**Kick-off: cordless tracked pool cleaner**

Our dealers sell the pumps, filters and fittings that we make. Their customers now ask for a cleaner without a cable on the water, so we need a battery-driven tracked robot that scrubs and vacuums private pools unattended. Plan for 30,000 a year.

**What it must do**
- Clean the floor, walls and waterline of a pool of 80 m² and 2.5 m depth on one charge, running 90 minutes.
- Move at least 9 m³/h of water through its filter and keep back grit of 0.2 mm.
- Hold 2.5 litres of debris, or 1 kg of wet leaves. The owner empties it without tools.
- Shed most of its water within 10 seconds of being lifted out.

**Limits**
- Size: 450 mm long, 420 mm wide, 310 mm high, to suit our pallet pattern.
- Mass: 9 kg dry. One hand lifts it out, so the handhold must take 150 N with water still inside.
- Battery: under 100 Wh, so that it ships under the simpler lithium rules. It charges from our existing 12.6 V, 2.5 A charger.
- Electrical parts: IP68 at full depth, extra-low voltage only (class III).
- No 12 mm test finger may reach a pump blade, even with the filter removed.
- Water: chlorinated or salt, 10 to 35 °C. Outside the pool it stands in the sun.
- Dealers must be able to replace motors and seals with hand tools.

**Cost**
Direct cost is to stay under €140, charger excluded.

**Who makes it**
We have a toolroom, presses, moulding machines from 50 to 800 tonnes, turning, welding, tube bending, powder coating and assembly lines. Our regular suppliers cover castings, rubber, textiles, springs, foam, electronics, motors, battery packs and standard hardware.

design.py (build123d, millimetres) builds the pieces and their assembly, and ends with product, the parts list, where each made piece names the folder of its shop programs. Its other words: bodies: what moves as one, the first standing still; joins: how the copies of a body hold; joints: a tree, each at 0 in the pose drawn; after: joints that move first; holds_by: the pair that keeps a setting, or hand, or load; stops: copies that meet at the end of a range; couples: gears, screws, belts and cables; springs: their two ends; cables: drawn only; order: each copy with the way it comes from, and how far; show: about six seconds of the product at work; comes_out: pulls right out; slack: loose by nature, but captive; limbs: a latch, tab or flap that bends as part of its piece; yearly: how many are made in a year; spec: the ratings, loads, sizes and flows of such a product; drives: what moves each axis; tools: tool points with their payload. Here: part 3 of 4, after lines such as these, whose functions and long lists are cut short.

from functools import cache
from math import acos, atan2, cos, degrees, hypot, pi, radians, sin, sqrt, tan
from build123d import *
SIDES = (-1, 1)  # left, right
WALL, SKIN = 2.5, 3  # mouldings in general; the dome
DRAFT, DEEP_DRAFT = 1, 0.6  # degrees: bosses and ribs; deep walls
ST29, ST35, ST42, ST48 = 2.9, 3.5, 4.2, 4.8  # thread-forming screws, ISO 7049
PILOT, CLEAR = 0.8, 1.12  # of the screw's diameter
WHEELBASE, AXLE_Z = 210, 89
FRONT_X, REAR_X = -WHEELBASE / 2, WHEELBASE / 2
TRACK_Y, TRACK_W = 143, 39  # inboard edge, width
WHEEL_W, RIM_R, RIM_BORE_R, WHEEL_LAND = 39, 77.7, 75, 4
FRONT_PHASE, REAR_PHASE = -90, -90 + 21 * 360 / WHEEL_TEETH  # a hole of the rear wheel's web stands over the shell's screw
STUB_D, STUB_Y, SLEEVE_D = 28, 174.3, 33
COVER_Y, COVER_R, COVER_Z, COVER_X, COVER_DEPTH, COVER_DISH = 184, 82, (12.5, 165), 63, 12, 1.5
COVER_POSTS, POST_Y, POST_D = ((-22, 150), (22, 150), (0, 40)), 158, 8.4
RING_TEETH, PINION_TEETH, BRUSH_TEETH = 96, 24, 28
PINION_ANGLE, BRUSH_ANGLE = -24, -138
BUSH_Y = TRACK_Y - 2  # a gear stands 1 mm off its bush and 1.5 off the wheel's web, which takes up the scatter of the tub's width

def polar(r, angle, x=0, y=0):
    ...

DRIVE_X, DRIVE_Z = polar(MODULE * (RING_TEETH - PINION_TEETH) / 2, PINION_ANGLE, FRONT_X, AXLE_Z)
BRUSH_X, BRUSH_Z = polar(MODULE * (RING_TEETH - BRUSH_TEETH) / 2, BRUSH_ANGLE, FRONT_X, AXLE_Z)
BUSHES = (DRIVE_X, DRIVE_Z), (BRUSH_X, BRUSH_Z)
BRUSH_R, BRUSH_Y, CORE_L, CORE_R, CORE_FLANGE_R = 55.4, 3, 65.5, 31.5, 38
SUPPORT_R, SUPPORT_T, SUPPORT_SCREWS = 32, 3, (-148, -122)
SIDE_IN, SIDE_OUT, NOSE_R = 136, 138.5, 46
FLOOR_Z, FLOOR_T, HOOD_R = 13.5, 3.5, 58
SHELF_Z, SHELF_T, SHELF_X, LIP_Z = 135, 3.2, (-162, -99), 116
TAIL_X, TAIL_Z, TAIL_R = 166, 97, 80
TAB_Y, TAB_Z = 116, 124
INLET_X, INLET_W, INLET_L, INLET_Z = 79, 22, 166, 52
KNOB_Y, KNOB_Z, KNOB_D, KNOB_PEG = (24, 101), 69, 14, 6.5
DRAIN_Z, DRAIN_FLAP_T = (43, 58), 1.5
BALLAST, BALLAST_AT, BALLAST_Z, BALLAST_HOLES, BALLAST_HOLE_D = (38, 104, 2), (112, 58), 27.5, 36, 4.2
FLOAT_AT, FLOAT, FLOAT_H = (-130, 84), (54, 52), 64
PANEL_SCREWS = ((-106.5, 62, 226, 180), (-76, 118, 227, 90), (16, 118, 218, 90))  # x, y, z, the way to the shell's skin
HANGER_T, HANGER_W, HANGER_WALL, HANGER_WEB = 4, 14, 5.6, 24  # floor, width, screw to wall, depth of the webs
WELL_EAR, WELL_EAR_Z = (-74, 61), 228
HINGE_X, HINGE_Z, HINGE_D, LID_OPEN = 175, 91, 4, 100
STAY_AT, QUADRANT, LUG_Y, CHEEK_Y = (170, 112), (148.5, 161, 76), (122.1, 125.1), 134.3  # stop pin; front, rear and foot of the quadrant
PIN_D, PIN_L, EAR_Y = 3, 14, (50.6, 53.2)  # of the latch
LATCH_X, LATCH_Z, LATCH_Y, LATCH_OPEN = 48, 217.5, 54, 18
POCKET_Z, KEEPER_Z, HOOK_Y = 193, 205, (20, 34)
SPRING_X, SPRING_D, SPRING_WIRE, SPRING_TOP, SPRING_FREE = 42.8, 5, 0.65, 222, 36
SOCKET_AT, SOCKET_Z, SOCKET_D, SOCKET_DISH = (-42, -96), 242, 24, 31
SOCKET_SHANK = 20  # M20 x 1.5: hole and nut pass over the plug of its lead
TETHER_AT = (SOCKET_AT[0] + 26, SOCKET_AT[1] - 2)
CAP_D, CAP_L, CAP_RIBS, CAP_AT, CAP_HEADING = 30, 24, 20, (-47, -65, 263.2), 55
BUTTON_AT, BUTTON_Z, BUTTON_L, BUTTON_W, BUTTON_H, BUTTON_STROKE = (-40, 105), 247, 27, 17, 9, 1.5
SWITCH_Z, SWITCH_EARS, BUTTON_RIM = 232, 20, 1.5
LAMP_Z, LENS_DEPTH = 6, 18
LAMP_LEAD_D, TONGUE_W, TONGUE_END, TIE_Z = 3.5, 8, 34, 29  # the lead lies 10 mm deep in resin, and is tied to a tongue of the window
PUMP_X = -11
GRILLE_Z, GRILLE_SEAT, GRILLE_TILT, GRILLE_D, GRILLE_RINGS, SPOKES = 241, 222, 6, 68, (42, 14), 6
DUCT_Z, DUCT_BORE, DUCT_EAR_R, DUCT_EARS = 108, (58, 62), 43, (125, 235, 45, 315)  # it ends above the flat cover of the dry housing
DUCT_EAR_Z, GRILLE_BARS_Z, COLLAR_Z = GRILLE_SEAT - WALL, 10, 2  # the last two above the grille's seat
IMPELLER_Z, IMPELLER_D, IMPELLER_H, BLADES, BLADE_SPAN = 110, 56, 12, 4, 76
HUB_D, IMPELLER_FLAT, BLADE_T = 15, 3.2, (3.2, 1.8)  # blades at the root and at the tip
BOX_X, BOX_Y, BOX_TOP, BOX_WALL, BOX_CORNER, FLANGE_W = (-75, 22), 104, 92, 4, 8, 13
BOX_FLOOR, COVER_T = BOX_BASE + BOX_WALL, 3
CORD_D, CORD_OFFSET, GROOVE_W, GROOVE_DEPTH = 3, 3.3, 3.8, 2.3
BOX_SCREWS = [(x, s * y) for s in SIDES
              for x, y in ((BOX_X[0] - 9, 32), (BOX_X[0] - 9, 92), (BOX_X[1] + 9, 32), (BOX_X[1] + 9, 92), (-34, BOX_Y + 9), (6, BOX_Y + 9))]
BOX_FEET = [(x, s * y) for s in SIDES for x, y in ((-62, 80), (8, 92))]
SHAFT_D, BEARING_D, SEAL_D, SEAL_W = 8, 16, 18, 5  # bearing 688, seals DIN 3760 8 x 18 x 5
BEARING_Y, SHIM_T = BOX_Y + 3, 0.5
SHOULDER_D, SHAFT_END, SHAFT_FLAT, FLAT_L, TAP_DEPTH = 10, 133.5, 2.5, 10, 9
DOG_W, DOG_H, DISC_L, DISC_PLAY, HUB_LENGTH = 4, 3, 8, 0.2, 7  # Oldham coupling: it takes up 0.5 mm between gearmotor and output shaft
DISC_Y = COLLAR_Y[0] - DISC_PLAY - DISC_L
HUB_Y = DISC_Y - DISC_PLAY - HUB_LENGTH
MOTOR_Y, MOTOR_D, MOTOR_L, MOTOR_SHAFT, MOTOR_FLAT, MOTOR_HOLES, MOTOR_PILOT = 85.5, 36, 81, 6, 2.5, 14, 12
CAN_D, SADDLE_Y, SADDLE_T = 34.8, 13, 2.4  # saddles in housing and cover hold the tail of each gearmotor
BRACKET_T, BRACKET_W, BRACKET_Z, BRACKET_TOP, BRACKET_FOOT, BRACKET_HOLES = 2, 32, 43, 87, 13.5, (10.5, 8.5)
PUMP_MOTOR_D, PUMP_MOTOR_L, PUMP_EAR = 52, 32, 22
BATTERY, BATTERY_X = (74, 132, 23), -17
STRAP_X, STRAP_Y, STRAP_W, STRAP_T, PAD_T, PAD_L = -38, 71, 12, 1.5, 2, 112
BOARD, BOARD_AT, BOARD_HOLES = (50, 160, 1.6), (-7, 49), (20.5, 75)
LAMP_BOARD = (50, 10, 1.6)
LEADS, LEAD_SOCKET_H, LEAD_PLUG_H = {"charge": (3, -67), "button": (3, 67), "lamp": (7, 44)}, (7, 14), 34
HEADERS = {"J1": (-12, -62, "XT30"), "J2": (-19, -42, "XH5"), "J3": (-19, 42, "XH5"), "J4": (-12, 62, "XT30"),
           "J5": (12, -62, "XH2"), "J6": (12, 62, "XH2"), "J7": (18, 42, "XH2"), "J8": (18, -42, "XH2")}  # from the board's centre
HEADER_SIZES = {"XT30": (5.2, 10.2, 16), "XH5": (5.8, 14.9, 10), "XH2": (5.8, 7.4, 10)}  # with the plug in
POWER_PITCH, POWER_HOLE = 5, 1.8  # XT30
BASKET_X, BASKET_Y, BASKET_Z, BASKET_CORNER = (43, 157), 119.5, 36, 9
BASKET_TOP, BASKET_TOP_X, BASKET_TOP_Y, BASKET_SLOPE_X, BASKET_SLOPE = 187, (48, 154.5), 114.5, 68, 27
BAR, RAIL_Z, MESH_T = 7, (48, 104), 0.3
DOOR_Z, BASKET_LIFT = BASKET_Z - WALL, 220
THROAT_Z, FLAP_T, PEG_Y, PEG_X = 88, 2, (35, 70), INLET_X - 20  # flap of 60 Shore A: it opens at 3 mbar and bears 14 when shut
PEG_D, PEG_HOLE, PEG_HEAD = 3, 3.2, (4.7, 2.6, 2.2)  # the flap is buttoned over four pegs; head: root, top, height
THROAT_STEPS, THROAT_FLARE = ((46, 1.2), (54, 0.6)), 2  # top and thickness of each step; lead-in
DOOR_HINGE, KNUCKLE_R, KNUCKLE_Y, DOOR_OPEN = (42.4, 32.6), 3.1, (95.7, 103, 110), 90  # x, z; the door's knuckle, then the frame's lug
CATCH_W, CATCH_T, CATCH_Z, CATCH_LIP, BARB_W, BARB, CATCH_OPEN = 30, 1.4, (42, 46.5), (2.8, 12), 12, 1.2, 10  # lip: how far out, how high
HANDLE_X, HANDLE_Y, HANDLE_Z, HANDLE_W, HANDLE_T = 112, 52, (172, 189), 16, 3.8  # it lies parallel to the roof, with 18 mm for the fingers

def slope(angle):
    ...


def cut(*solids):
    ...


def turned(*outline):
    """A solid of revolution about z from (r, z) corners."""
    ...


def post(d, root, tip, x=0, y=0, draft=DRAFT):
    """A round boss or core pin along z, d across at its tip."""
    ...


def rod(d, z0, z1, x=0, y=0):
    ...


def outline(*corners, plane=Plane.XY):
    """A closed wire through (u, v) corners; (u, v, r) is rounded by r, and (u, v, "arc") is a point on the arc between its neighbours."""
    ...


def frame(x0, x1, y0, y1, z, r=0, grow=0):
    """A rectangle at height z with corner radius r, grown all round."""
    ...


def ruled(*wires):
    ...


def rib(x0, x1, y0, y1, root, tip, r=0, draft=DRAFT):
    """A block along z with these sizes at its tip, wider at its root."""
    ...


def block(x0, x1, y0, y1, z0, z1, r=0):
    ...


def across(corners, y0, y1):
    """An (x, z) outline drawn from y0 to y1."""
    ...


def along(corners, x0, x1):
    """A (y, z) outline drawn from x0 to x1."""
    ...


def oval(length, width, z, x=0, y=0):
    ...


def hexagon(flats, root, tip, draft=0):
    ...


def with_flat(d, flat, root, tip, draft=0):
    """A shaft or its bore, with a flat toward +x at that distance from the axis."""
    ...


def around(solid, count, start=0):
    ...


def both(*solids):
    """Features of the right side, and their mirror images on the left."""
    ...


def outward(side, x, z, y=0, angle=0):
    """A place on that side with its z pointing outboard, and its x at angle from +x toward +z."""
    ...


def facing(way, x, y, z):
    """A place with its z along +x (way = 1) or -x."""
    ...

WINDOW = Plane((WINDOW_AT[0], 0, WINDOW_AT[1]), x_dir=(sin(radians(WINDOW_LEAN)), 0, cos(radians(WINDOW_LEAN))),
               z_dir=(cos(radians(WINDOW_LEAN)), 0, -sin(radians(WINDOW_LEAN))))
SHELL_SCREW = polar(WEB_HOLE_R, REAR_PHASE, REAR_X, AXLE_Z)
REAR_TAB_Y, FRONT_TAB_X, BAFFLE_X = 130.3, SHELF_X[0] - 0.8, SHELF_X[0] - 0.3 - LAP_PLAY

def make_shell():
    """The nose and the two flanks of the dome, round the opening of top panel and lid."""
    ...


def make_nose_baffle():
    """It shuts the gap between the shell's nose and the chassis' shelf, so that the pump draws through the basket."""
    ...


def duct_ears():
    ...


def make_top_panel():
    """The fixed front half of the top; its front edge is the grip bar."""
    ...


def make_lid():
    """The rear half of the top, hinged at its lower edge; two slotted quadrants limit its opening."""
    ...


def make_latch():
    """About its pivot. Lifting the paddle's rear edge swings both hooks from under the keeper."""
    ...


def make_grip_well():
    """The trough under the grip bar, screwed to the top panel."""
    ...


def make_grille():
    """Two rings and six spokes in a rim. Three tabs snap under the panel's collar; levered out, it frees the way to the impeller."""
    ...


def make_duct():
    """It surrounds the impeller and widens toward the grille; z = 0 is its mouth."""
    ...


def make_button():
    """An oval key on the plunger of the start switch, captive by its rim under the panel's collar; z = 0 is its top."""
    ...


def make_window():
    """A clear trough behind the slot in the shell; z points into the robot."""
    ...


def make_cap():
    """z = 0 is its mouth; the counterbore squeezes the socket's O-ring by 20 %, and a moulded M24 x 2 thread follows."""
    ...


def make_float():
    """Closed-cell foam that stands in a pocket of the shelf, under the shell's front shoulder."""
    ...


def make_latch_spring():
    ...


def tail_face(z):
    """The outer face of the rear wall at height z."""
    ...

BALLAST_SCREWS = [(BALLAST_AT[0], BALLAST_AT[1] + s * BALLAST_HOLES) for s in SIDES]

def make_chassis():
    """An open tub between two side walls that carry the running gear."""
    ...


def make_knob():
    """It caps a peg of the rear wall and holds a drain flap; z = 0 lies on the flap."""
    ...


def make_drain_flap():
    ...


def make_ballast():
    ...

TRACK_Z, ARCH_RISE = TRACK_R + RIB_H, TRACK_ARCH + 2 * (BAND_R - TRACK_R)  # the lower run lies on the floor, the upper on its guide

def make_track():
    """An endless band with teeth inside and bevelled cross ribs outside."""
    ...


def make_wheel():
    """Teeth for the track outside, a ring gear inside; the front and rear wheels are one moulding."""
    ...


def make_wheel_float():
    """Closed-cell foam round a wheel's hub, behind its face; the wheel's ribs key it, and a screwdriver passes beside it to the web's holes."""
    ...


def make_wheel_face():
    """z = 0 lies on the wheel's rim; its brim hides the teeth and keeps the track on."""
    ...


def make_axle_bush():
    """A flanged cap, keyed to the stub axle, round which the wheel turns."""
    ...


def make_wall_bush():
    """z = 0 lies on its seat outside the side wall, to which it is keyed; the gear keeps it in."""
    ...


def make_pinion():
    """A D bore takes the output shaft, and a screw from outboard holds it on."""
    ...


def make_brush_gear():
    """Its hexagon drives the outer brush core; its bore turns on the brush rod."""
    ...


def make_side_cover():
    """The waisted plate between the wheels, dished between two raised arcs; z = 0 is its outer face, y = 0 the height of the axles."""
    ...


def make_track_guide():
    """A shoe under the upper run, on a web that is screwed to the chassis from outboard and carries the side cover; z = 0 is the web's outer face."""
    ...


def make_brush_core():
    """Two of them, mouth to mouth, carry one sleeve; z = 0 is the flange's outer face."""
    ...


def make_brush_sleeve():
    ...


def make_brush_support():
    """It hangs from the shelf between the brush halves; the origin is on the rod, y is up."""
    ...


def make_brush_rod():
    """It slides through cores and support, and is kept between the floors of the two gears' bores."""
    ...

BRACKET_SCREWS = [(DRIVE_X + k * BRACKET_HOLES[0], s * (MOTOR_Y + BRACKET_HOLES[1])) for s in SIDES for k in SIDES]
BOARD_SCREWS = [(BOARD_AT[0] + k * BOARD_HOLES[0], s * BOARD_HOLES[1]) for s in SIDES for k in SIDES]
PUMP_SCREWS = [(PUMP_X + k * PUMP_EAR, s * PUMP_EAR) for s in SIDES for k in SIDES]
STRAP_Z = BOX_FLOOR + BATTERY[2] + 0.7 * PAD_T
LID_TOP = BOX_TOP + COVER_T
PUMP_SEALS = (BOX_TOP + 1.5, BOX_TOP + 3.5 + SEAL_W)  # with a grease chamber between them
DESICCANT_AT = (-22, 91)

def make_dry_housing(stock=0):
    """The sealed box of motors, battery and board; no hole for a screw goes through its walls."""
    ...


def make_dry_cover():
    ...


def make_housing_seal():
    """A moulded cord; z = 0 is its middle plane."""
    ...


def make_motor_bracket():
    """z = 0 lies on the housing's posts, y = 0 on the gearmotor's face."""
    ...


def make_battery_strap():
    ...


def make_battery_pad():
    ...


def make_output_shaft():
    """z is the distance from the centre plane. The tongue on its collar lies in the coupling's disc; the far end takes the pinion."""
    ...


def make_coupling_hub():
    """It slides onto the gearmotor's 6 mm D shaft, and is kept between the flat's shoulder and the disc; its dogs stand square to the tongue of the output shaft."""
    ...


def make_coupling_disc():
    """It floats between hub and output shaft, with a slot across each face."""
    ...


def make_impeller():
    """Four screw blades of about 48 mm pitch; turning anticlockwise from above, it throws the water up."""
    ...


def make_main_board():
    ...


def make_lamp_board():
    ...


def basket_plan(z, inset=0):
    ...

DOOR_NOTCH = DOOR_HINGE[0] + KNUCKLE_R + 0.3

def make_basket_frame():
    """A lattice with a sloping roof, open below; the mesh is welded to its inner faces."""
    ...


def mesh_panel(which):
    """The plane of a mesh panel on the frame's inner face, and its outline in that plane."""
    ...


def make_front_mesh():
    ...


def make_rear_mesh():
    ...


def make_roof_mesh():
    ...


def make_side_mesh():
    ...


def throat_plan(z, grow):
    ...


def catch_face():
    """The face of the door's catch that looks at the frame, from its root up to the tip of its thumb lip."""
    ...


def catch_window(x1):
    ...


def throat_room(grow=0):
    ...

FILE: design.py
def make_basket_door():
    """The basket's floor with the inlet throat. It is hinged in front and held by one catch behind; four barbed pegs hold the flap."""
    (x, z), r, (inner, lug, outer), top = DOOR_HINGE, KNUCKLE_R, KNUCKLE_Y, THROAT_Z + FLAP_T
    head, point, high = PEG_HEAD
    peg = turned((0, THROAT_Z), (PEG_D / 2, THROAT_Z), (PEG_D / 2, top), (head / 2, top), (point / 2, top + high), (0, top + high))
    stand = rib(-head / 2, 5.5, -PEG_HOLE / 2, PEG_HOLE / 2, BASKET_Z, THROAT_Z, draft=DEEP_DRAFT)
    stand += peg & block(-head, head, -PEG_HOLE / 2, PEG_HOLE / 2, THROAT_Z, top + high)
    root, knee, tip = catch_face()
    catch = across([(root[0] - 2, DOOR_Z), (root[0], DOOR_Z), (root[0] + CATCH_T, root[1]), (knee[0] + CATCH_T, knee[1]), (tip[0] + CATCH_T, tip[1] - 0.3),
                    tip, knee, root, (root[0] - 2, root[1])], -50, 50)
    knuckle = across([(x, z + r), (x - r, z, "arc"), polar(r, -65, x, z), (x + 10, DOOR_Z + 0.3), (x + 10, z + r)], inner, lug - 0.3)
    with BuildPart() as door:
        add([Solid.extrude(Face(basket_plan(BASKET_Z)), (0, 0, -WALL)), ruled(throat_plan(BASKET_Z, 2), throat_plan(THROAT_Z, 2)),
             *(ruled(throat_plan(BASKET_Z, 2 + thick), throat_plan(step, 2 + thick)) for step, thick in THROAT_STEPS),
             ruled(basket_plan(BASKET_Z, WALL + 0.3),
                   basket_plan(BASKET_Z + 4, WALL + 0.8)) - ruled(basket_plan(BASKET_Z, WALL + 2.3), basket_plan(BASKET_Z + 4, WALL + 2))])
        add([*both(*(Pos(PEG_X, y) * stand for y in PEG_Y), knuckle), catch & rib(0, 200, -CATCH_W / 2, CATCH_W / 2, tip[1], DOOR_Z)])
        cut(throat_room(), catch_window(TAIL_X),
            *both(block(0, DOOR_NOTCH, lug - 0.3, outer + 0.3, DOOR_Z, BASKET_Z), block(0, x + PIN_D / 2 + 0.8, outer, BASKET_Y, DOOR_Z, BASKET_Z),
                  outward(1, x, z) * rod(PIN_D + 0.25, inner, lug)))
    return door.part


INLET_FLAP = (PEG_X - INLET_X - 5, INLET_W / 2 + 6, INLET_L / 2 + 5)  # front, rear, side, from the middle of the throat


def make_inlet_flap():
    with BuildPart() as flap:
        with BuildSketch():
            add(Face(frame(*INLET_FLAP[:2], -INLET_FLAP[2], INLET_FLAP[2], 0, 3)))
            with Locations(*((PEG_X - INLET_X, s * y) for s in SIDES for y in PEG_Y)):
                Circle(PEG_HOLE / 2, mode=Mode.SUBTRACT)
        extrude(amount=FLAP_T)
    return flap.part


def under_handle(drop):
    """What lies under the sloping top of the handle, less drop."""
    z = lambda x: HANDLE_Z[1] - HANDLE_Z[0] - drop - x * slope(BASKET_SLOPE)
    x = HANDLE_W / 2
    return across([(-100, -100), (100, -100), (100, z(x)), (x, z(x)), (-x, z(-x)), (-100, z(-x))], -200, 200)


def make_basket_handle():
    height = HANDLE_Z[1] - HANDLE_Z[0]
    with BuildPart() as handle:
        with BuildSketch():
            SlotCenterToCenter(2 * HANDLE_Y, HANDLE_W, rotation=90)
        extrude(amount=height + HANDLE_W, taper=DRAFT)
        cut(under_handle(HANDLE_T))
        add(both(post(10.6, height + HANDLE_W, 0, 0, HANDLE_Y)))
        add(under_handle(0), mode=Mode.INTERSECT)
        cut(*both(post(6.6, height + HANDLE_W, WALL, 0, HANDLE_Y), rod(ST29 * CLEAR, 0, WALL, 0, HANDLE_Y)))
    return handle.part


# ---------------------------------------------------------------- bought parts

def tapping_screw(d, length):
    head, high = round(1.9 * d, 1) / 2 - 0.03, 0.82 * d
    return turned((0, -length), (0.1 * d, -length), (d / 2, 0.8 * d - length), (d / 2, 0), (head, 0), (head, 0.58 * high), (0.66 * head, high), (0, high)).cut(
        *around(across([(-0.45 * d, high), (0, 0.3 * high), (0.45 * d, high)], -0.1 * d, 0.1 * d), 2, 45),
        *around(across([(-0.45 * d, high), (0, 0.3 * high), (0.45 * d, high)], -0.1 * d, 0.1 * d), 1, 135))


def pan_screw(d, length, head, high):
    return turned((0, -length), (0.39 * d, -length), (d / 2, 0.12 * d - length), (d / 2, 0), (head / 2, 0), (head / 2, 0.45 * high), (0.3 * head, high),
                  (0, high))


def grooved_pin(d):
    # The three grooves of its outer half, which swell it by 0.25 and bite into the hole, are left out
    return turned((0, 0), (0.4 * d, 0), (d / 2, 0.1 * d), (d / 2, PIN_L - 0.1 * d), (0.4 * d, PIN_L), (0, PIN_L))


def ring(bore, d, z0, z1):
    return rod(d, z0, z1) - rod(bore, z0, z1)


def nut(d, flats, high):
    return hexagon(flats, 0, high) - rod(d, 0, high)


def make_lip_seal():
    r, outer = SHAFT_D / 2, SEAL_D / 2 + 0.12  # with the press allowance of its rubber case
    return turned((r + 0.6, 0), (outer, 0), (outer, SEAL_W), (outer - 1.2, SEAL_W), (outer - 1.2, 1.4), (r + 1.4, 1.4), (r + 1.4, 4.4), (r + 0.5, 4.4),
                  (r - 0.15, 3.4))


def make_gearmotor():
    """z = 0 is its face; the gearbox, motor and Hall board lie below."""
    r = MOTOR_D / 2
    with BuildPart() as motor:
        add(turned((0, -MOTOR_L), (r - 4, -MOTOR_L), (r - 4, 5 - MOTOR_L), (CAN_D / 2, 5 - MOTOR_L), (CAN_D / 2, -32), (r, -32), (r, 0), (MOTOR_PILOT / 2, 0),
                   (MOTOR_PILOT / 2, 2), (0, 2)))
        cut(rod(MOTOR_SHAFT + 0.06, -12, 2), *(rod(3, -6, 0, 0, s * MOTOR_HOLES) for s in SIDES))
    return motor.part


def make_gearmotor_shaft():
    end = HUB_Y + HUB_LENGTH - MOTOR_Y
    return rod(MOTOR_SHAFT - 0.02, -11.95, end) - block(MOTOR_FLAT, 5, -5, 5, HUB_Y - MOTOR_Y, end)


def make_battery():
    width, length, height = BATTERY
    return along([(s * length / 2, z, 8) for s, z in ((-1, 0), (1, 0), (1, height), (-1, height))], -width / 2, width / 2)


def make_pump_motor():
    """z = 0 is its flange, with four ears."""
    with BuildPart() as motor:
        add([rod(PUMP_MOTOR_D, -PUMP_MOTOR_L, 0), rod(SEAL_D - 0.1, 0, 1.4),
             *around(Solid.extrude(Face(oval(20, 8, -WALL, hypot(PUMP_EAR, PUMP_EAR) - 6)), (0, 0, WALL)), 4, 45)])
        cut(rod(SHAFT_D + 0.06, -20, 2), *around(rod(3.3, -WALL, 0, PUMP_EAR, PUMP_EAR), 4))
    return motor.part


def make_pump_rotor():
    seat = IMPELLER_Z - BOX_TOP
    return rod(SHAFT_D, -19.95, seat).fuse(with_flat(SHAFT_D, IMPELLER_FLAT, seat, seat + FLAT_L), rod(5, seat + FLAT_L, seat + IMPELLER_H + 9))


def make_socket():
    """z = 0 lies on the panel: M20 shank below; above, the M24 thread for the cap and a keyed tower round two pins."""
    with BuildPart() as socket:
        add(turned((0, -19), (4, -19), (5, -14), (SOCKET_SHANK / 2, -14), (SOCKET_SHANK / 2, 0), (14.5, 0), (14.5, 2.5), (11.2, 2.5), (11.2, 5.1),
                   (SOCKET_D / 2, 5.1), (SOCKET_D / 2, 5.7), (11.2, 6.2), (SOCKET_D / 2, 7), (SOCKET_D / 2, 7.5), (11.2, 8.2),
                   (SOCKET_D / 2, 9), (SOCKET_D / 2, 10), (9.5, 11), (8.5, 23), (0, 23)))
        cut(Rot(0, 0, 20) * block(-3.6, 3.6, -12, 5.5, 13, 24, r=2))
        add([Rot(0, 0, 20) * rod(2, 13, 21, 0, y) for y in (-3.5, 2)])
    return socket.part


PLUNGER_Z = BUTTON_Z - 2 - SWITCH_Z


def make_lead_socket():
    """z = 0 lies on the dry cover: M12 shank below, a hexagon with the groove of its O-ring, and the plug's spigot above."""
    with BuildPart() as socket:
        add([hexagon(18, 0, 4), rod(12, -10, 0), rod(11, 4, LEAD_SOCKET_H[1])])
        cut(ring(12, 15.8, 0, 1.15))
    return socket.part


def make_lead_plug():
    """A knurled coupling ring and a moulded boot, in the socket's frame."""
    foot, top = LEAD_SOCKET_H
    return turned((5.5, foot), (8, foot), (8, top + 4), (6, top + 5), (5.5, LEAD_PLUG_H - 8), (3.2, LEAD_PLUG_H), (0, LEAD_PLUG_H), (0, top), (5.5, top))


def make_switch():
    """z = 0 lies on the panel's bosses."""
    nose = PLUNGER_Z - 6 - BUTTON_STROKE
    with BuildPart() as switch:
        add([block(-11, 11, -8, 8, -14, 0, r=3), Solid.extrude(Face(oval(2 * SWITCH_EARS + 8, 9, -WALL)), (0, 0, WALL)), rod(11, 0, nose)])
        cut(rod(5.1, -4, nose), rod(8.2, -6 - BUTTON_STROKE, -4), *(rod(3.3, -WALL, 0, s * SWITCH_EARS) for s in SIDES))
    return switch.part


def make_header(kind):
    wide, long, high = HEADER_SIZES[kind]
    return block(-wide / 2, wide / 2, -long / 2, long / 2, 0, high * 0.7) + block(0.7 - wide / 2, wide / 2 - 0.7, -long / 2, long / 2, high * 0.7, high)


TONGUE_Y = LAMP_BOARD[1] / 2 + 0.7  # its face toward the lead, where the tie lies


def make_cable_tie():
    """In the window's frame, round its tongue and the lead."""
    def loop(g):
        x, y, r = TONGUE_W / 2 + 0.06 + g, TONGUE_Y + 1.46 + g, LAMP_LEAD_D / 2 + g
        centre = (0, TONGUE_Y - LAMP_LEAD_D / 2)
        return outline((x, y), (-x, y), (-x, TONGUE_Y - g / 2), polar(r, 205, *centre), (*polar(r, 270, *centre), "arc"), polar(r, 335, *centre),
                       (x, TONGUE_Y - g / 2), plane=Plane.XY.offset(TIE_Z))
    return Solid.extrude(Face(loop(1), [loop(0)]), (0, 0, 2.5)) + block(-2, 2, TONGUE_Y + 2, TONGUE_Y + 5.5, TIE_Z - 1, TIE_Z + 3.5)


def make_potting():
    return rib(-LAMP_BOARD[0] / 2 - 0.33, LAMP_BOARD[0] / 2 + 0.33, -LAMP_BOARD[1] / 2 - 0.33, LAMP_BOARD[1] / 2 + 0.33, LENS_DEPTH - 0.5,
               LAMP_Z + LAMP_BOARD[2], r=0.6)


# ---------------------------------------------------------------- assembly

WHEELS = ((FRONT_X, FRONT_PHASE), (REAR_X, REAR_PHASE))
PINION_PHASE = (PINION_ANGLE + (FRONT_PHASE - PINION_ANGLE) * RING_TEETH / PINION_TEETH) % (360 / PINION_TEETH) + 75  # its flat looks up
BRUSH_PHASE = BRUSH_ANGLE + ((FRONT_PHASE - BRUSH_ANGLE) * RING_TEETH - 2 * 360) / BRUSH_TEETH
UNDER = Rot(180, 0, 0)
CAP = Plane(CAP_AT, z_dir=(*polar(1, CAP_HEADING), 0)).location * Pos(0, 0, -CAP_L / 2)
CAP_STUD = tuple((CAP * Pos(0, 0, CAP_L + 1)).position)
BOARD_TOP = BOARD_AT[1] + BOARD[2]


def on_drive(side, y, angle=PINION_PHASE):
    return outward(side, DRIVE_X, DRIVE_Z, y, angle)


def on_brush(side, y):
    return outward(side, BRUSH_X, BRUSH_Z, y, BRUSH_PHASE)


def on_tail(y, out):
    """A place on the rear wall, which leans with its draft."""
    return Plane((tail_face(KNOB_Z), y, KNOB_Z), x_dir=(0, 1, 0), z_dir=(1, 0, tail_face(0) - tail_face(1))).location * Pos(0, 0, out)


def headers(kind):
    return [Pos(BOARD_AT[0] + x, y, BOARD_TOP) for x, y, k in HEADERS.values() if k == kind]


if __name__ == "__main__":
    track, wheel, wheel_face, side_cover, track_guide = make_track(), make_wheel(), make_wheel_face(), make_side_cover(), make_track_guide()
    axle_bush, wall_bush, pinion, brush_gear = make_axle_bush(), make_wall_bush(), make_pinion(), make_brush_gear()
    core, sleeve = make_brush_core(), make_brush_sleeve()
    knob, drain_flap, ballast, foam, side_mesh = make_knob(), make_drain_flap(), make_ballast(), make_float(), make_side_mesh()
    wheel_float, shim = make_wheel_float(), ring(12, SEAL_D - 0.1, 0, SHIM_T)
    shaft, bracket, gearmotor, gearmotor_shaft, lip_seal = make_output_shaft(), make_motor_bracket(), make_gearmotor(), make_gearmotor_shaft(), make_lip_seal()
    hub, disc = make_coupling_hub(), make_coupling_disc()
    st29x9, st29x13, st35x13, st42x16, st48x16 = (tapping_screw(*size) for size in ((ST29, 9.5), (ST29, 13), (ST35, 13), (ST42, 16), (ST48, 16)))
    m3x6, m3x8 = pan_screw(3, 6, 5.6, 2.4), pan_screw(3, 8, 5.6, 2.4)
    hinge_pin, latch_pin = grooved_pin(HINGE_D), grooved_pin(PIN_D)
    outer_ring, inner_ring = ring(10.66, BEARING_D, 0, SEAL_W), ring(SHAFT_D, 10.6, 0, SEAL_W)
    lead_socket, lead_plug, lead_seal = make_lead_socket(), make_lead_plug(), Solid.make_torus(6.75, 0.75)
    lead_nut, power_plug, motor_plug, small_plug = nut(12, 18, 6), make_header("XT30"), make_header("XH5"), make_header("XH2")
    assembly = Compound(children=[
        make_chassis(),  # Chassis-1
        *[Pos(BALLAST_AT[0], s * BALLAST_AT[1], BALLAST_Z) * ballast for s in SIDES],  # Ballast
        *[Pos(x, s * y, BALLAST_Z + BALLAST[2]) * st35x13 for s in SIDES for x, y in BALLAST_SCREWS],  # Ballast screw
        *[on_tail(s * sum(KNOB_Y) / 2, 0) * drain_flap for s in SIDES],  # Drain flap
        *[facing(1, tail_face(KNOB_Z) + DRAIN_FLAP_T, s * y, KNOB_Z) * knob for s in SIDES for y in KNOB_Y],  # Knob
        *[facing(1, tail_face(KNOB_Z) + DRAIN_FLAP_T + 8.3, s * y, KNOB_Z) * st29x9 for s in SIDES for y in KNOB_Y],  # Knob screw
        *[Pos(FLOAT_AT[0], s * FLOAT_AT[1], SHELF_Z) * foam for s in SIDES],  # Float

        # Brush
        outward(-1, BRUSH_X, BRUSH_Z) * make_brush_support(),  # Brush support-1
        *[Pos(x, 0, SHELF_Z) * st35x13 for x in SUPPORT_SCREWS],  # Support screw
        on_brush(1, 0) * make_brush_rod(),  # Brush rod-1
        *[on_brush(s, BRUSH_Y) * sleeve for s in SIDES],  # Brush sleeve
        *[place * core for s in SIDES for place in (on_brush(s, BRUSH_Y), on_brush(-s, -BRUSH_Y - 2 * CORE_L))],  # Brush core
        *[on_brush(s, TRACK_Y) * brush_gear for s in SIDES],  # Brush gear
        # Running gear
        *[outward(s, x, z, BUSH_Y) * wall_bush for s in SIDES for x, z in BUSHES],  # Wall bush
        *[on_drive(s, TRACK_Y) * pinion for s in SIDES],  # Pinion
        *[on_drive(s, SHAFT_END + WALL) * m3x8 for s in SIDES],  # Pinion screw
        *[outward(s, x, AXLE_Z, TRACK_Y, a) * wheel for s in SIDES for x, a in WHEELS],  # Wheel
        *[outward(s, x, AXLE_Z, TRACK_Y, a) * wheel_float for s in SIDES for x, a in WHEELS],  # Wheel float
        *[outward(s, x, AXLE_Z, TRACK_Y + WHEEL_W, a) * wheel_face for s in SIDES for x, a in WHEELS],  # Wheel face
        *[outward(s, x, AXLE_Z, TRACK_Y) * axle_bush for s in SIDES for x, a in WHEELS],  # Axle bush
        *[outward(s, x, AXLE_Z, STUB_Y + WALL) * st48x16 for s in SIDES for x, a in WHEELS],  # Axle screw
        *[outward(s, 0, TRACK_Z, TRACK_Y, 90 + 90 * s) * track for s in SIDES],  # Track
        *[outward(s, 0, AXLE_Z, POST_Y, 90 + 90 * s) * track_guide for s in SIDES],  # Track guide
        *[outward(s, 0, AXLE_Z, COVER_Y, 90 + 90 * s) * side_cover for s in SIDES],  # Side cover
        *[outward(s, x, z, POST_Y) * st35x13 for s in SIDES for x, z in COVER_POSTS],  # Side cover screw
        # Dry unit
        make_dry_housing(),  # Dry housing-1
        *[Pos(x, y, FLOOR_Z) * UNDER * st42x16 for x, y in BOX_FEET],  # Floor screw
        *[on_drive(s, BEARING_Y) * outer_ring for s in SIDES],  # Bearing outer ring
        *[on_drive(s, BEARING_Y) * inner_ring for s in SIDES],  # Bearing inner ring
        *[on_drive(s, BEARING_Y + SEAL_W) * shim for s in SIDES],  # Bearing shim
        *[on_drive(s, BEARING_Y + SHIM_T + k * SEAL_W) * lip_seal for s in SIDES for k in (1, 2)],  # Lip seal
        *[Pos(PUMP_X, 0, z) * lip_seal for z in PUMP_SEALS],  # Lip seal
        *[on_drive(s, 0) * shaft for s in SIDES],  # Output shaft
        *[on_drive(s, DISC_Y) * disc for s in SIDES],  # Coupling disc
        *[on_drive(s, HUB_Y) * hub for s in SIDES],  # Coupling hub
        *[on_drive(s, MOTOR_Y, 0) * gearmotor for s in SIDES],  # Gearmotor
        *[on_drive(s, MOTOR_Y) * gearmotor_shaft for s in SIDES],  # Gearmotor shaft
        *[Pos(DRIVE_X, s * MOTOR_Y, BRACKET_Z) * Rot(0, 0, 90 - 90 * s) * bracket for s in SIDES],  # Motor bracket
        *[outward(s, DRIVE_X, DRIVE_Z + k * MOTOR_HOLES, MOTOR_Y + BRACKET_T) * m3x6 for s in SIDES for k in SIDES],  # Motor screw
        *[Pos(x, y, BRACKET_Z + BRACKET_T) * st29x9 for x, y in BRACKET_SCREWS],  # Bracket screw
        Pos(BATTERY_X, 0, BOX_FLOOR) * make_battery(),  # Battery-1
        Pos(STRAP_X, 0, STRAP_Z - PAD_T) * make_battery_pad(),  # Battery pad-1
        Pos(STRAP_X, 0, STRAP_Z) * make_battery_strap(),  # Battery strap-1
        *[Pos(STRAP_X, s * STRAP_Y, STRAP_Z + STRAP_T) * st29x9 for s in SIDES],  # Strap screw
        Pos(*DESICCANT_AT, BOX_FLOOR) * block(-16, 16, -9, 9, 0, 8, r=3),  # Desiccant-1
        Pos(BOARD_AT[0], 0, BOARD_AT[1]) * make_main_board(),  # Main board-1
        *[Pos(x, y, BOARD_TOP) * st29x9 for x, y in BOARD_SCREWS],  # Board screw
        *[place * power_plug for place in headers("XT30")],  # Power connector
        *[place * motor_plug for place in headers("XH5")],  # Motor connector
        *[place * small_plug for place in headers("XH2")],  # Signal connector
        Pos(0, 0, BOX_TOP - GROOVE_DEPTH / 2) * make_housing_seal(),  # Housing seal-1
        make_dry_cover(),  # Dry cover-1
        *[Pos(x, y, LID_TOP) * st35x13 for x, y in BOX_SCREWS],  # Cover screw
        *[Pos(*at, LID_TOP) * lead_socket for at in LEADS.values()],  # Lead socket
        *[Pos(*at, LID_TOP + 0.575) * lead_seal for at in LEADS.values()],  # Lead seal
        *[Pos(*at, BOX_TOP) * UNDER * lead_nut for at in LEADS.values()],  # Lead nut
        *[Pos(*at, LID_TOP) * lead_plug for at in LEADS.values()],  # Lead plug
        Pos(PUMP_X, 0, BOX_TOP) * make_pump_motor(),  # Pump motor-1
        Pos(PUMP_X, 0, BOX_TOP) * make_pump_rotor(),  # Pump rotor-1
        *[Pos(x, y, BOX_TOP - WALL) * UNDER * st29x9 for x, y in PUMP_SCREWS],  # Pump screw
        Pos(PUMP_X, 0, IMPELLER_Z) * make_impeller(),  # Impeller-1
        Pos(PUMP_X, 0, IMPELLER_Z + IMPELLER_H + 1) * ring(5.3, 10, 0, 1),  # Impeller washer-1
        Pos(PUMP_X, 0, IMPELLER_Z + IMPELLER_H + 2) * (nut(5, 8, 4.7) + turned((2.5, 4.7), (3.75, 4.7), (3.2, 6.2), (2.5, 6.2))),  # Impeller nut-1
        # Basket
        make_basket_frame(),  # Basket frame-1
        mesh_panel("front")[0].location * make_front_mesh(),  # Front mesh-1
        mesh_panel("rear")[0].location * make_rear_mesh(),  # Rear mesh-1
        mesh_panel("roof")[0].location * make_roof_mesh(),  # Roof mesh-1
        *[mesh_panel(s)[0].location * Pos(0, 0, -MESH_T * (s < 0)) * side_mesh for s in SIDES],  # Side mesh
        make_basket_door(),  # Basket door-1
        *[outward(s, *DOOR_HINGE, KNUCKLE_Y[2] - PIN_L) * latch_pin for s in SIDES],  # Door pin
        Pos(INLET_X, 0, THROAT_Z) * make_inlet_flap(),  # Inlet flap-1
        Pos(HANDLE_X, 0, HANDLE_Z[0]) * make_basket_handle(),  # Basket handle-1
        *[Pos(HANDLE_X, s * HANDLE_Y, HANDLE_Z[0] + WALL) * st29x9 for s in SIDES],  # Handle screw
        # Shell
        make_shell(),  # Shell-1
        *[facing(-1, FRONT_TAB_X - WALL - 0.1, s * TAB_Y, TAB_Z) * st35x13 for s in SIDES],  # Front screw
        *[outward(s, *SHELL_SCREW, SIDE_OUT + 1.5) * st35x13 for s in SIDES],  # Rear screw
        make_nose_baffle(),  # Nose baffle-1
        WINDOW.location * make_window(),  # Window-1
        WINDOW.location * Pos(0, 0, LAMP_Z + LAMP_BOARD[2]) * UNDER * make_lamp_board(),  # Lamp board-1
        WINDOW.location * make_potting(),  # Lamp potting-1
        WINDOW.location * make_cable_tie(),  # Cable tie-1
        make_top_panel(),  # Top panel-1
        *[Pos(x, s * y, z - HANGER_T) * UNDER * st35x13 for s in SIDES for x, y, z, _ in PANEL_SCREWS],  # Panel screw
        make_grip_well(),  # Grip well-1
        *[Pos(WELL_EAR[0], s * WELL_EAR[1], WELL_EAR_Z - WALL) * UNDER * st29x13 for s in SIDES],  # Well screw
        Pos(PUMP_X, 0, GRILLE_SEAT) * make_grille(),  # Grille-1
        Pos(PUMP_X, 0, DUCT_Z) * make_duct(),  # Duct-1
        *[Pos(x, y, DUCT_EAR_Z - WALL) * UNDER * st29x9 for x, y in duct_ears()],  # Duct screw
        Pos(*SOCKET_AT, SOCKET_Z) * make_socket(),  # Charging socket-1
        Pos(*SOCKET_AT, SOCKET_Z - WALL) * UNDER * nut(SOCKET_SHANK, 26, 6),  # Socket nut-1
        Pos(*SOCKET_AT, SOCKET_Z + 3.8) * Solid.make_torus(12, 1),  # Cap seal-1
        CAP * make_cap(),  # Cap-1
        Pos(*BUTTON_AT, SWITCH_Z) * make_switch(),  # Start switch-1
        Pos(*BUTTON_AT, SWITCH_Z) * (rod(5, -4, PLUNGER_Z) + rod(8, -6, -4)),  # Switch plunger-1
        *[Pos(BUTTON_AT[0] + s * SWITCH_EARS, BUTTON_AT[1], SWITCH_Z - WALL) * UNDER * st29x9 for s in SIDES],  # Switch screw
        Pos(*BUTTON_AT, BUTTON_Z) * make_button(),  # Button-1
        make_lid(),  # Lid-1
        *[outward(s, HINGE_X, HINGE_Z, CHEEK_Y - PIN_L) * hinge_pin for s in SIDES],  # Hinge pin
        *[outward(s, *STAY_AT, CHEEK_Y - PIN_L) * hinge_pin for s in SIDES],  # Stop pin
        Pos(LATCH_X, 0, LATCH_Z) * make_latch(),  # Latch-1
        *[outward(s, LATCH_X, LATCH_Z, EAR_Y[0] - 1.6) * latch_pin for s in SIDES],  # Latch pin
        Pos(SPRING_X, 0, POCKET_Z) * make_latch_spring(),  # Latch spring-1
    ])


# ---------------------------------------------------------------- product

BLUE, BLACK, GREY, STEEL = "#1d2f9e plastic", "#141414 plastic", "#c9c9cc plastic", "stainless steel 316"
GEARMOTOR = "DC gear motor 36 mm 12 V 10 W, 51:1, 96 rpm, with Hall encoder"
PUMP_MOTOR = "brushless motor 52 mm 12 V 50 W, 3100 rpm, with built-in driver, two ball bearings and a shaft of 316 carburised at low temperature"
LEAD_CONNECTOR = "circular connector IP68, 2 pins, 5 A, panel socket and screwed plug"  # each of the three has a keying of its own
UP, DOWN, FORE, AFT = (0, 0, 1), (0, 0, -1), (-1, 0, 0), (1, 0, 0)
NAMED_SIDES = (("left", -1, 1), ("right", 1, 2))  # name, sign of y, index of its copy in a pair


def made(material, finish, *names, **words):
    return {name: {"folder": name.lower().replace(" ", "_"), "material": material, "finish": finish, **words} for name in names}


def bought(what, *names, **words):
    return {name: {"bought": what, **words} for name in names}


def stainless(what, *names):
    return bought(what, *names, material=STEEL, finish="stainless steel")


def copies(name, first, last=None):
    """Copies 1 to first, or first to last."""
    return [f"{name}-{k}" for k in (range(first, last + 1) if last else range(1, first + 1))]


def put(names, way=None, travel=30, **words):
    return {"put": [names] if isinstance(names, str) else names, **({"from": way, "travel": travel} if way else {}), **words}


def each_side(name, travel=30, count=1, way=1):
    """Steps that put the left and the right copies in from outboard (way = -1: from inboard)."""
    return [put(copies(name, (n - 1) * count + 1, n * count), (0, s * way, 0), travel) for _, s, n in NAMED_SIDES]


def thread(male, d, pitch, start, end):
    return {"male": male, "d": d, "pitch": pitch, "from": start, "to": end}


def hinge(name, at, axis=(0, -1, 0), on="frame", **words):
    return {"name": name, "type": "hinge", "on": on, "moves": name, "at": at, "axis": axis, **words}


def cable(d, colour, *through):
    return {"d": d, "finish": f"{colour} rubber", "through": [["frame", at, way] for at, way in through]}


def plug(name, dy=0):
    x, y, kind = HEADERS[name]
    return BOARD_AT[0] + x, y + dy, BOARD_TOP + HEADER_SIZES[kind][2]


def service_loop(x, side, low, back):
    """The slack of a wire to the dry cover: out over the board, down into the free bay at the end of the housing, up its wall and back."""
    inner, r = side * (BOARD[1] / 2 + 4), 8
    outer = inner + 2 * side * r
    return [((x, inner - side * 9, back - 9), (0, side, 0)), ((x, inner, back - 20), DOWN), ((x, inner, low + r), DOWN),
            ((x, inner + side * r, low), (0, side, 0)), ((x, outer, low + r), UP), ((x, outer, back - 14), UP), ((x, inner, back), (0, -side, 0))]


def from_plug(name):
    return (*LEADS[name], LID_TOP + LEAD_PLUG_H), UP


def on_window(*at):
    return tuple(WINDOW.from_local_coords(at))


product = {
    "name": "Cordless tracked pool cleaner",
    "yearly": 30000,
    "pieces": {
        **made("ABS", BLACK, "Chassis", "Wheel face", "Side cover", "Brush core"),
        **made("ASA", BLUE, "Shell", "Top panel", "Lid", "Grip well", "Grille", "Duct", "Nose baffle"),
        **made("ASA", GREY, "Button"),
        **made("acetal (POM)", GREY, "Latch"),
        **made("acetal (POM)", BLACK, "Wheel", "Knob", "Brush support", "Track guide"),
        **made("acetal (POM)", "white plastic", "Pinion", "Brush gear", "Coupling disc"),
        **made("HDPE", "white plastic", "Wall bush", "Axle bush"),  # water lubricates it, and it doesn't swell
        **made("PA6-GF30", BLACK, "Impeller"),
        **made("PC-ABS", "#2a2c30 plastic", "Dry housing", "Dry cover"),
        **made("PC", "clear", "Window"),
        **made("PC", "clear", "Cap", threads=[thread(False, SOCKET_D, 2, (0, 0, 3.2), (0, 0, 9))]),
        **made("PP", GREY, "Basket frame", "Basket handle"),
        **made("PP", BLACK, "Basket door"),
        **made("fabric", "clear", "Front mesh", "Rear mesh", "Roof mesh", "Side mesh"),  # 180 micron polyester
        **made("TPU", "#cfcfd2 rubber", "Track"),
        **made("TPE", "black rubber", "Brush sleeve"),
        **made("silicone", "black rubber", "Drain flap", "Inlet flap"),
        **made("silicone", "red rubber", "Housing seal"),
        **made("foam", "white foam", "Float", "Wheel float"),  # closed-cell EPP of 150 g/l, which keeps its volume at depth
        **made("foam", "black foam", "Battery pad"),
        **made(STEEL, "stainless steel", "Brush rod", "Ballast"),
        # Carburised at low temperature after grinding: hard under the lip seals, and still salt-proof
        **made(STEEL, "stainless steel", "Output shaft", threads=[thread(False, 3, 0.5, (0, 0, SHAFT_END), (0, 0, SHAFT_END - TAP_DEPTH))]),
        **made("sintered steel", "steel", "Coupling hub"),
        **made(STEEL, "stainless steel", "Latch spring"),
        **made("galvanised steel DX51D", "zinc steel", "Motor bracket", "Battery strap"),
        **made("FR4", "green", "Main board", "Lamp board"),
        **bought(GEARMOTOR, "Gearmotor", material="steel", finish="zinc steel", grams=345,
                 threads=[thread(False, 3, 0.5, (0, s * MOTOR_HOLES, 0), (0, s * MOTOR_HOLES, -6)) for s in SIDES]),
        **bought(GEARMOTOR, "Gearmotor shaft", material="steel", finish="steel", grams=5),
        **bought(PUMP_MOTOR, "Pump motor", material="steel", finish="blackened steel", grams=340),
        **bought(PUMP_MOTOR, "Pump rotor", material=STEEL, finish="stainless steel", grams=20,
                 threads=[thread(True, 5, 0.8, (0, 0, IMPELLER_Z - BOX_TOP + IMPELLER_H + 9), (0, 0, IMPELLER_Z - BOX_TOP + FLAT_L))]),
        **bought("lithium-ion battery pack 10.8 V 9200 mAh, 3S2P 21700, with protection board and thermistor", "Battery", finish="#2f74c0 plastic", grams=480),
        **bought("sealed charging socket IP68, 2 pins, 12.6 V 3 A, potted lead", "Charging socket", material="PBT-GF30", finish="white plastic", grams=22,
                 threads=[thread(True, SOCKET_SHANK, 1.5, (0, 0, 0), (0, 0, -14))]),
        **bought("sealed push switch IP68, 12 V 0.1 A, spring return", "Start switch", material="PBT-GF30", finish=BLACK, grams=9),
        **bought("sealed push switch IP68, 12 V 0.1 A, spring return", "Switch plunger", material="acetal (POM)", finish="white plastic", grams=1),
        **bought("shaft seal DIN 3760 8x18x5", "Lip seal", material="rubber NBR", finish="black rubber", grams=1.5),
        **bought("ORING 22x2", "Cap seal", material="silicone", finish="white rubber"),
        **bought("BEARING 688", "Bearing outer ring", "Bearing inner ring"),
        **bought(LEAD_CONNECTOR, "Lead socket", material="PBT-GF30", finish=BLACK, grams=5, threads=[thread(True, 12, 1.5, (0, 0, 0), (0, 0, -10))]),
        **bought(LEAD_CONNECTOR, "Lead plug", material="PBT-GF30", finish=BLACK, grams=6),
        **bought("ORING 12x1.5", "Lead seal", material="rubber NBR", finish="black rubber"),
        **bought("ISO4035 M12x1.5", "Lead nut", material="PA6", finish=BLACK),
        **bought("gland lock nut M20x1.5, 26 across flats", "Socket nut", material="PA6", finish="white plastic",
                 threads=[thread(False, SOCKET_SHANK, 1.5, (0, 0, 0), (0, 0, 6))]),
        **bought("connector XT30, 2 pins, 15 A, 30 A peak, header with plug", "Power connector", material="PA6", finish="#e0b520 plastic", grams=2),
        **bought("connector JST XH, 5 pins, 3 A, header with plug", "Motor connector", material="PA6", finish="white plastic", grams=1),
        **bought("connector JST XH, 2 pins, 3 A, header with plug", "Signal connector", material="PA6", finish="white plastic", grams=0.5),
        **bought("polyurethane potting resin", "Lamp potting", finish="white plastic", grams=6),
        **bought("cable tie 2.5 x 100", "Cable tie", material="PA6", finish=BLACK),
        **bought("silica gel sachet 5 g, self-adhesive", "Desiccant", finish="#c8a878 paint", grams=5),
        **stainless("TAPPING 2.9x9.5", "Bracket screw", "Strap screw", "Board screw", "Pump screw", "Handle screw", "Duct screw", "Switch screw"),
        **bought("TAPPING 2.9x9.5", "Knob screw", material=STEEL, finish="blackened steel"),
        **stainless("TAPPING 2.9x13", "Well screw"),
        **stainless("TAPPING 3.5x13", "Support screw", "Cover screw", "Front screw", "Rear screw", "Panel screw", "Ballast screw", "Side cover screw"),
        **stainless("TAPPING 4.2x16", "Floor screw"),
        **stainless("TAPPING 4.8x16", "Axle screw"),
        # The M3 screws go in with threadlocker
        **stainless("ISO7045 M3x6", "Motor screw"),
        **stainless("ISO7045 M3x8", "Pinion screw"),
        **stainless("grooved pin ISO 8741 4x14", "Hinge pin", "Stop pin"),
        **stainless("grooved pin ISO 8741 3x14", "Latch pin", "Door pin"),
        **stainless("shim ring DIN 988 12x18x0.5", "Bearing shim"),
        **stainless("ISO7089 M5", "Impeller washer"),
        **stainless("ISO7040 M5", "Impeller nut"),
    },
    "bodies": {
        "frame": ["Chassis-1"],
        **{name: members for side, _, n in NAMED_SIDES for name, members in (
            (f"{side} front wheel", [f"{piece}-{2 * n - 1}" for piece in ("Wheel", "Wheel float", "Wheel face")]),
            (f"{side} rear wheel", [f"{piece}-{2 * n}" for piece in ("Wheel", "Wheel float", "Wheel face")]),
            (f"{side} pinion", [f"{piece}-{n}" for piece in ("Pinion", "Pinion screw", "Output shaft", "Coupling disc", "Coupling hub", "Gearmotor shaft",
                                                             "Bearing inner ring")]),
            (f"{side} brush", [f"Brush gear-{n}", f"Brush sleeve-{n}", *copies("Brush core", 2 * n - 1, 2 * n)]))},
        "impeller": ["Pump rotor-1", "Impeller-1", "Impeller washer-1", "Impeller nut-1"],
        "lid": ["Lid-1", *copies("Latch pin", 2), "Latch spring-1"],
        "latch": ["Latch-1"],
        "cap": ["Cap-1"],
        "button": ["Button-1", "Switch plunger-1"],
        "basket": ["Basket frame-1", "Front mesh-1", "Rear mesh-1", "Roof mesh-1", *copies("Side mesh", 2), "Basket handle-1", *copies("Handle screw", 2),
                   *copies("Door pin", 2)],
        "door": ["Basket door-1", "Inlet flap-1"],
    },
    "joins": [
        *([name, "Chassis-1", "press"] for name in copies("Float", 2)),
        *([f"Wheel face-{k}", f"Wheel-{k}", "snap"] for k in range(1, 5)),
        *([f"Brush core-{k}", f"Brush sleeve-{(k + 1) // 2}", "press"] for k in range(1, 5)),
        *([f"Brush gear-{n}", f"Brush core-{2 * n}", "press"] for n in (1, 2)),
        *([f"Side cover-{n}", f"Track guide-{n}", "snap"] for n in (1, 2)),
        ["Grille-1", "Top panel-1", "snap"],
        *([name, "Dry housing-1", "press"] for name in (*copies("Bearing outer ring", 2), *copies("Lip seal", 4))),
        *([name, "Dry cover-1", "press"] for name in copies("Lip seal", 5, 6)),
        *([f"Bearing inner ring-{n}", f"Output shaft-{n}", "press"] for n in (1, 2)),
        *([name, "Main board-1", "solder"] for name in (*copies("Power connector", 2), *copies("Motor connector", 2), *copies("Signal connector", 4))),
        ["Battery pad-1", "Battery strap-1", "glue"], ["Desiccant-1", "Dry housing-1", "glue"],
        *([name, "Basket frame-1", "weld"] for name in ("Front mesh-1", "Rear mesh-1", "Roof mesh-1", *copies("Side mesh", 2))),
        *([name, "Basket frame-1", "press"] for name in copies("Door pin", 2)),
        ["Inlet flap-1", "Basket door-1", "snap"],
        ["Nose baffle-1", "Shell-1", "glue"], ["Window-1", "Shell-1", "glue"], ["Lamp potting-1", "Window-1", "glue"],
        ["Lamp board-1", "Lamp potting-1", "glue"], ["Cable tie-1", "Window-1", "tie"],
        ["Button-1", "Switch plunger-1", "press"],
        *([name, "Shell-1", "press"] for name in (*copies("Hinge pin", 2), *copies("Stop pin", 2))),
        *([name, "Lid-1", "press"] for name in copies("Latch pin", 2)),
    ],
    "joints": [
        *(hinge(f"{side} {name}", (x, s * y, z)) for side, s, _ in NAMED_SIDES for name, x, y, z in (
            ("front wheel", FRONT_X, POST_Y, AXLE_Z), ("rear wheel", REAR_X, POST_Y, AXLE_Z), ("pinion", DRIVE_X, BOX_Y, DRIVE_Z),
            ("brush", BRUSH_X, BRUSH_Y + CORE_L, BRUSH_Z))),
        hinge("impeller", (PUMP_X, 0, IMPELLER_Z), UP),
        hinge("lid", (HINGE_X, 0, HINGE_Z), (0, 1, 0), range=(0, LID_OPEN), after={"latch": LATCH_OPEN}),
        hinge("latch", (LATCH_X, 0, LATCH_Z), on="lid", range=(0, LATCH_OPEN)),
        {"name": "button", "type": "slide", "on": "frame", "moves": "button", "at": (*BUTTON_AT, BUTTON_Z), "axis": DOWN, "range": (0, BUTTON_STROKE),
         "holds_by": ["Switch plunger-1", "Start switch-1"]},
        {"name": "basket", "type": "slide", "on": "frame", "moves": "basket", "at": (INLET_X, 0, DOOR_Z), "axis": UP, "range": (0, BASKET_LIFT),
         "comes_out": True, "holds_by": "hand", "after": {"latch": LATCH_OPEN, "lid": LID_OPEN}},
        hinge("door", (DOOR_HINGE[0], 0, DOOR_HINGE[1]), (0, 1, 0), on="basket", range=(0, DOOR_OPEN), holds_by=["Basket door-1", "Basket frame-1"],
              after={"latch": LATCH_OPEN, "lid": LID_OPEN, "basket": BASKET_LIFT, "door catch": CATCH_OPEN}),
        {"name": "cap", "type": "ball", "on": "frame", "moves": "cap", "at": CAP_STUD, "axis": UP,
         "slack": True},
    ],
    "stops": [
        {"joint": "lid", "at": 0, "between": ["Lid-1", "Top panel-1"]}, {"joint": "lid", "at": LID_OPEN, "between": ["Lid-1", "Stop pin-1"]},
        {"joint": "latch", "at": 0, "between": ["Latch-1", "Lid-1"]}, {"joint": "latch", "at": LATCH_OPEN, "between": ["Latch-1", "Lid-1"]},
        {"joint": "button", "at": 0, "between": ["Switch plunger-1", "Start switch-1"]},
        {"joint": "button", "at": BUTTON_STROKE, "between": ["Switch plunger-1", "Start switch-1"]},
        {"joint": "basket", "at": 0, "between": ["Basket door-1", "Chassis-1"]},
        *({"joint": "door", "at": at, "between": ["Basket door-1", "Basket frame-1"]} for at in (0, DOOR_OPEN)),
    ],
    "couples": [couple for side, _, n in NAMED_SIDES for couple in (
        {"follows": f"{side} pinion", "drive": f"{side} front wheel", "ratio": RING_TEETH / PINION_TEETH, "between": [f"Pinion-{n}", f"Wheel-{2 * n - 1}"]},
        {"follows": f"{side} brush", "drive": f"{side} front wheel", "ratio": RING_TEETH / BRUSH_TEETH, "between": [f"Brush gear-{n}", f"Wheel-{2 * n - 1}"]},
        {"follows": f"{side} rear wheel", "drive": f"{side} front wheel", "between": [f"Wheel-{2 * n}", f"Wheel-{2 * n - 1}"], "belt": f"Track-{n}"})],
    # At 10.8 V, 86 rpm and 0.45 N m at the pinion give 21.5 rpm at the wheel, or 11 m/min; at 2800 rpm the impeller draws 10 m3/h through the basket
    "drives": [
        *({"joint": f"{side} front wheel", "by": [f"Gearmotor-{n}", f"Gearmotor shaft-{n}"], "rated": 1.5, "peak": 4, "speed": 129}
          for side, _, n in NAMED_SIDES),
        {"joint": "impeller", "by": ["Pump motor-1", "Pump rotor-1"], "rated": 0.12, "peak": 0.3, "speed": 16800},
    ],
    "tools": [{"on": "Basket door-1", "at": (INLET_X, 0, THROAT_Z), "payload_kg": 1}],  # a basketful of wet leaves
    "limbs": [{"name": "inlet flap", "of": "Inlet flap-1", "box": [(PEG_X - INLET_X + 3, -100, -1), (30, 100, 3)], "at": (PEG_X + 3, 0, THROAT_Z + FLAP_T),
               "axis": (0, -1, 0), "range": (0, 60)},
              {"name": "door catch", "of": "Basket door-1", "box": [(BASKET_X[1] + 0.1, -CATCH_W, BASKET_Z + 0.5), (TAIL_X, CATCH_W, 70)],
               "at": (BASKET_X[1] + 0.3 + CATCH_T, 0, BASKET_Z + 0.5), "axis": (0, 1, 0), "range": (0, CATCH_OPEN),
               "after": {"latch": LATCH_OPEN, "lid": LID_OPEN, "basket": BASKET_LIFT}}],
    "springs": [{"copy": "Latch spring-1", "from": ["lid", (SPRING_X, 0, POCKET_Z)], "to": ["latch", (SPRING_X, 0, SPRING_TOP)]}],
    # Supply rails, all on the main board:
    #   battery, 10.8 V (12.6 full), 6 A mean, 10 A peak: 1.5 mm2 pair to J1, then the 15 A fuse F1; its thermistor on J8
    #   charge, 12.6 V 2.5 A: socket, lead plug, J5, the 4 A fuse F2 and the switch Q3, Q4 to the rail. The switch is open at rest, so that the
    #     socket is dead; U1 closes it by Q5 only while it senses a charger and the pack is between 0 and 45 C, and then locks the motors out
    #   3.3 V, 0.1 A: regulator U4, fed by pack or charger, for controller U1, gyroscope and tilt sensor U5 and, through two pins of U1, the Hall encoders
    # Gearmotors, 0.8 A, limited to 2.1: H-bridges U2 and U3, a pair each to J2 and J3, which also take the three cores of their encoders
    # Pump motor, 4.2 A: switched by Q1, measured by shunt R1 (it also tells air from water), 1.5 mm2 pair to J4; while U5 finds the robot level,
    #   Q1 works with choke L1 and diode D1 as a step-down stage and feeds it 10 V, for 2600 rpm
    # Start and stop button: lead plug, J6; on it U1 stops all three drives. There are no brakes.
    # Lamp board, 30 mA: the 0.125 A fuse F3, Q6 on the plus side, J7, lead plug; its lead is dead when the lamp is off
    "cables": [
        *(cable(2.4, colour, ((-18 + 3 * k, -BATTERY[1] / 2, 34), (0, -1, 0)), ((-18 + 3 * k, -90, 52), UP), ((-19, -77, 79 + 2 * k), (0, 1, 0)),
                (plug("J1", k * POWER_PITCH / 2), DOWN)) for colour, k in (("red", -1), ("black", 1))),
        cable(1.6, "white", ((-4, -BATTERY[1] / 2, 34), (0, -1, 0)), ((-6, -88, 50), UP), ((-7, -66, 70), (0, 1, 0)), ((5, -48, 71), (1, 1, 0)),
              (plug("J8"), DOWN)),
        *(cable(d, colour, ((DRIVE_X + 16.3, s * 42 + dy, DRIVE_Z + 6), (1, 0, 0.3)), (plug(name, dy), DOWN))
          for name, s in (("J2", -1), ("J3", 1)) for d, colour, dy in ((1.6, "black", -5), (1.6, "red", -2.5), (2.6, "grey", 2.5))),
        # The wires to the cover are 150 mm long or more: they are plugged in with the cover held 100 mm above the housing
        *(cable(2.4, colour, (plug("J4", k * POWER_PITCH / 2), UP), *service_loop(PUMP_X - 8 + 1.5 * k, 1, 35, 86),
                ((PUMP_X + 3 * k, PUMP_MOTOR_D / 2 - 0.3, 78), (0, -1, 0))) for colour, k in (("red", -1), ("black", 1))),
        *(cable(1.6, colour, (plug(header, 1.25 * k), UP), *service_loop(x + 1.5 * k, side, low, 78),
                ((LEADS[name][0] + 1.25 * k, LEADS[name][1], LID_TOP - 10), UP))
          for name, header, x, side, low in (("charge", "J5", -1, -1, 24), ("button", "J6", -1, 1, 24), ("lamp", "J7", 13, 1, 37))
          for colour, k in (("red", -1), ("black", 1))),
        # The three leads of the top have a loop each; their plugs are reached through the open lid, with the basket out
        *(cable(4.5, "black", from_plug(name), ((-15, s * 88, 160), (-1, s * 0.6, 0)), ((-35, s * 104, 135), DOWN), ((-57, s * 106, 113), FORE),
                ((-78, s * 104, 140), UP), (end, UP))
          for name, s, end in (("charge", -1, (*SOCKET_AT, SOCKET_Z - 19)), ("button", 1, (*BUTTON_AT, SWITCH_Z - 14)))),
        cable(LAMP_LEAD_D, "black", from_plug("lamp"), ((-15, 52, 165), FORE), ((-38, 52, 140), DOWN), ((-60, 46, 116), (-1, -0.3, 0)), ((-80, 36, 135), UP),
              ((-100, 18, 152), (-1, -1, 0)),
              *((on_window(0, y, z), tuple(-WINDOW.z_dir)) for y, z in ((TONGUE_Y - LAMP_LEAD_D / 2, 40), (TONGUE_Y - LAMP_LEAD_D / 2, TIE_Z - 3),
                                                                        (0, LAMP_Z + LAMP_BOARD[2])))),
        {"d": 1.6, "finish": "clear", "through": [["frame", (*TETHER_AT, 241), UP], ["frame", (TETHER_AT[0] + 1, TETHER_AT[1] + 6, 264), (0, 0.6, 1)],
                                                  ["frame", (-20, -58, 276), (-0.3, 1, -0.2)],
                                                  ["cap", CAP_STUD, (*polar(-1, CAP_HEADING + 20), -0.6)]]},
    ],
    "order": [
        *({"group": f"{side} motor", "steps": [put([f"Gearmotor-{n}", f"Gearmotor shaft-{n}"]), put(f"Motor bracket-{n}", (0, s, 0)),
                                               put(copies("Motor screw", 2 * n - 1, 2 * n), (0, s, 0)), put(f"Coupling hub-{n}", (0, s, 0)),
                                               put(f"Coupling disc-{n}", (0, s, 0))]} for side, s, n in NAMED_SIDES),
        *({"group": f"{side} shaft", "steps": [put(f"Output shaft-{n}"), put([f"Bearing outer ring-{n}", f"Bearing inner ring-{n}"], (0, s, 0))]}
          for side, s, n in NAMED_SIDES),
        {"group": "board", "steps": [put("Main board-1"),
                                     put([*copies("Power connector", 2), *copies("Motor connector", 2), *copies("Signal connector", 4)], UP)]},
        {"group": "strap", "steps": [put("Battery strap-1"), put("Battery pad-1", DOWN)]},
        {"group": "pump", "steps": [
            put("Dry cover-1"), put("Lip seal-6", UP), put("Lip seal-5", DOWN), put(copies("Lead seal", 3), UP), put(copies("Lead socket", 3), UP),
            put(copies("Lead nut", 3), DOWN),
            put(["Pump motor-1", "Pump rotor-1"], DOWN, 50), put(copies("Pump screw", 4), DOWN, 45), put("Impeller-1", UP), put("Impeller washer-1", UP),
            put("Impeller nut-1", UP)]},
        {"group": "dry unit", "steps": [
            put("Dry housing-1"),
            *(put(name, (0, s, 0)) for side, s, n in NAMED_SIDES
              for name in (f"@{side} shaft", f"Bearing shim-{n}", f"Lip seal-{2 * n - 1}", f"Lip seal-{2 * n}")),
            put("Battery-1", UP, 80), put("@strap", UP, 60), put(copies("Strap screw", 2), UP, 60), put("Desiccant-1", UP, 80),
            *(put(f"@{side} motor", (cos(radians(PINION_PHASE)), 0, sin(radians(PINION_PHASE))), 60) for side, _, _ in NAMED_SIDES),  # along the tongue
            put(copies("Bracket screw", 4), UP, 60),
            put("@board", UP, 50), put(copies("Board screw", 4), UP, 60), put("Housing seal-1", UP), put("@pump", UP, 50),
            put(copies("Cover screw", 12), UP, 50)]},
        *({"group": f"{side} brush", "steps": [put(f"Brush sleeve-{n}"), put(f"Brush core-{2 * n - 1}", (0, -s, 0), 70),
                                               put(f"Brush core-{2 * n}", (0, s, 0), 70)]} for side, s, n in NAMED_SIDES),
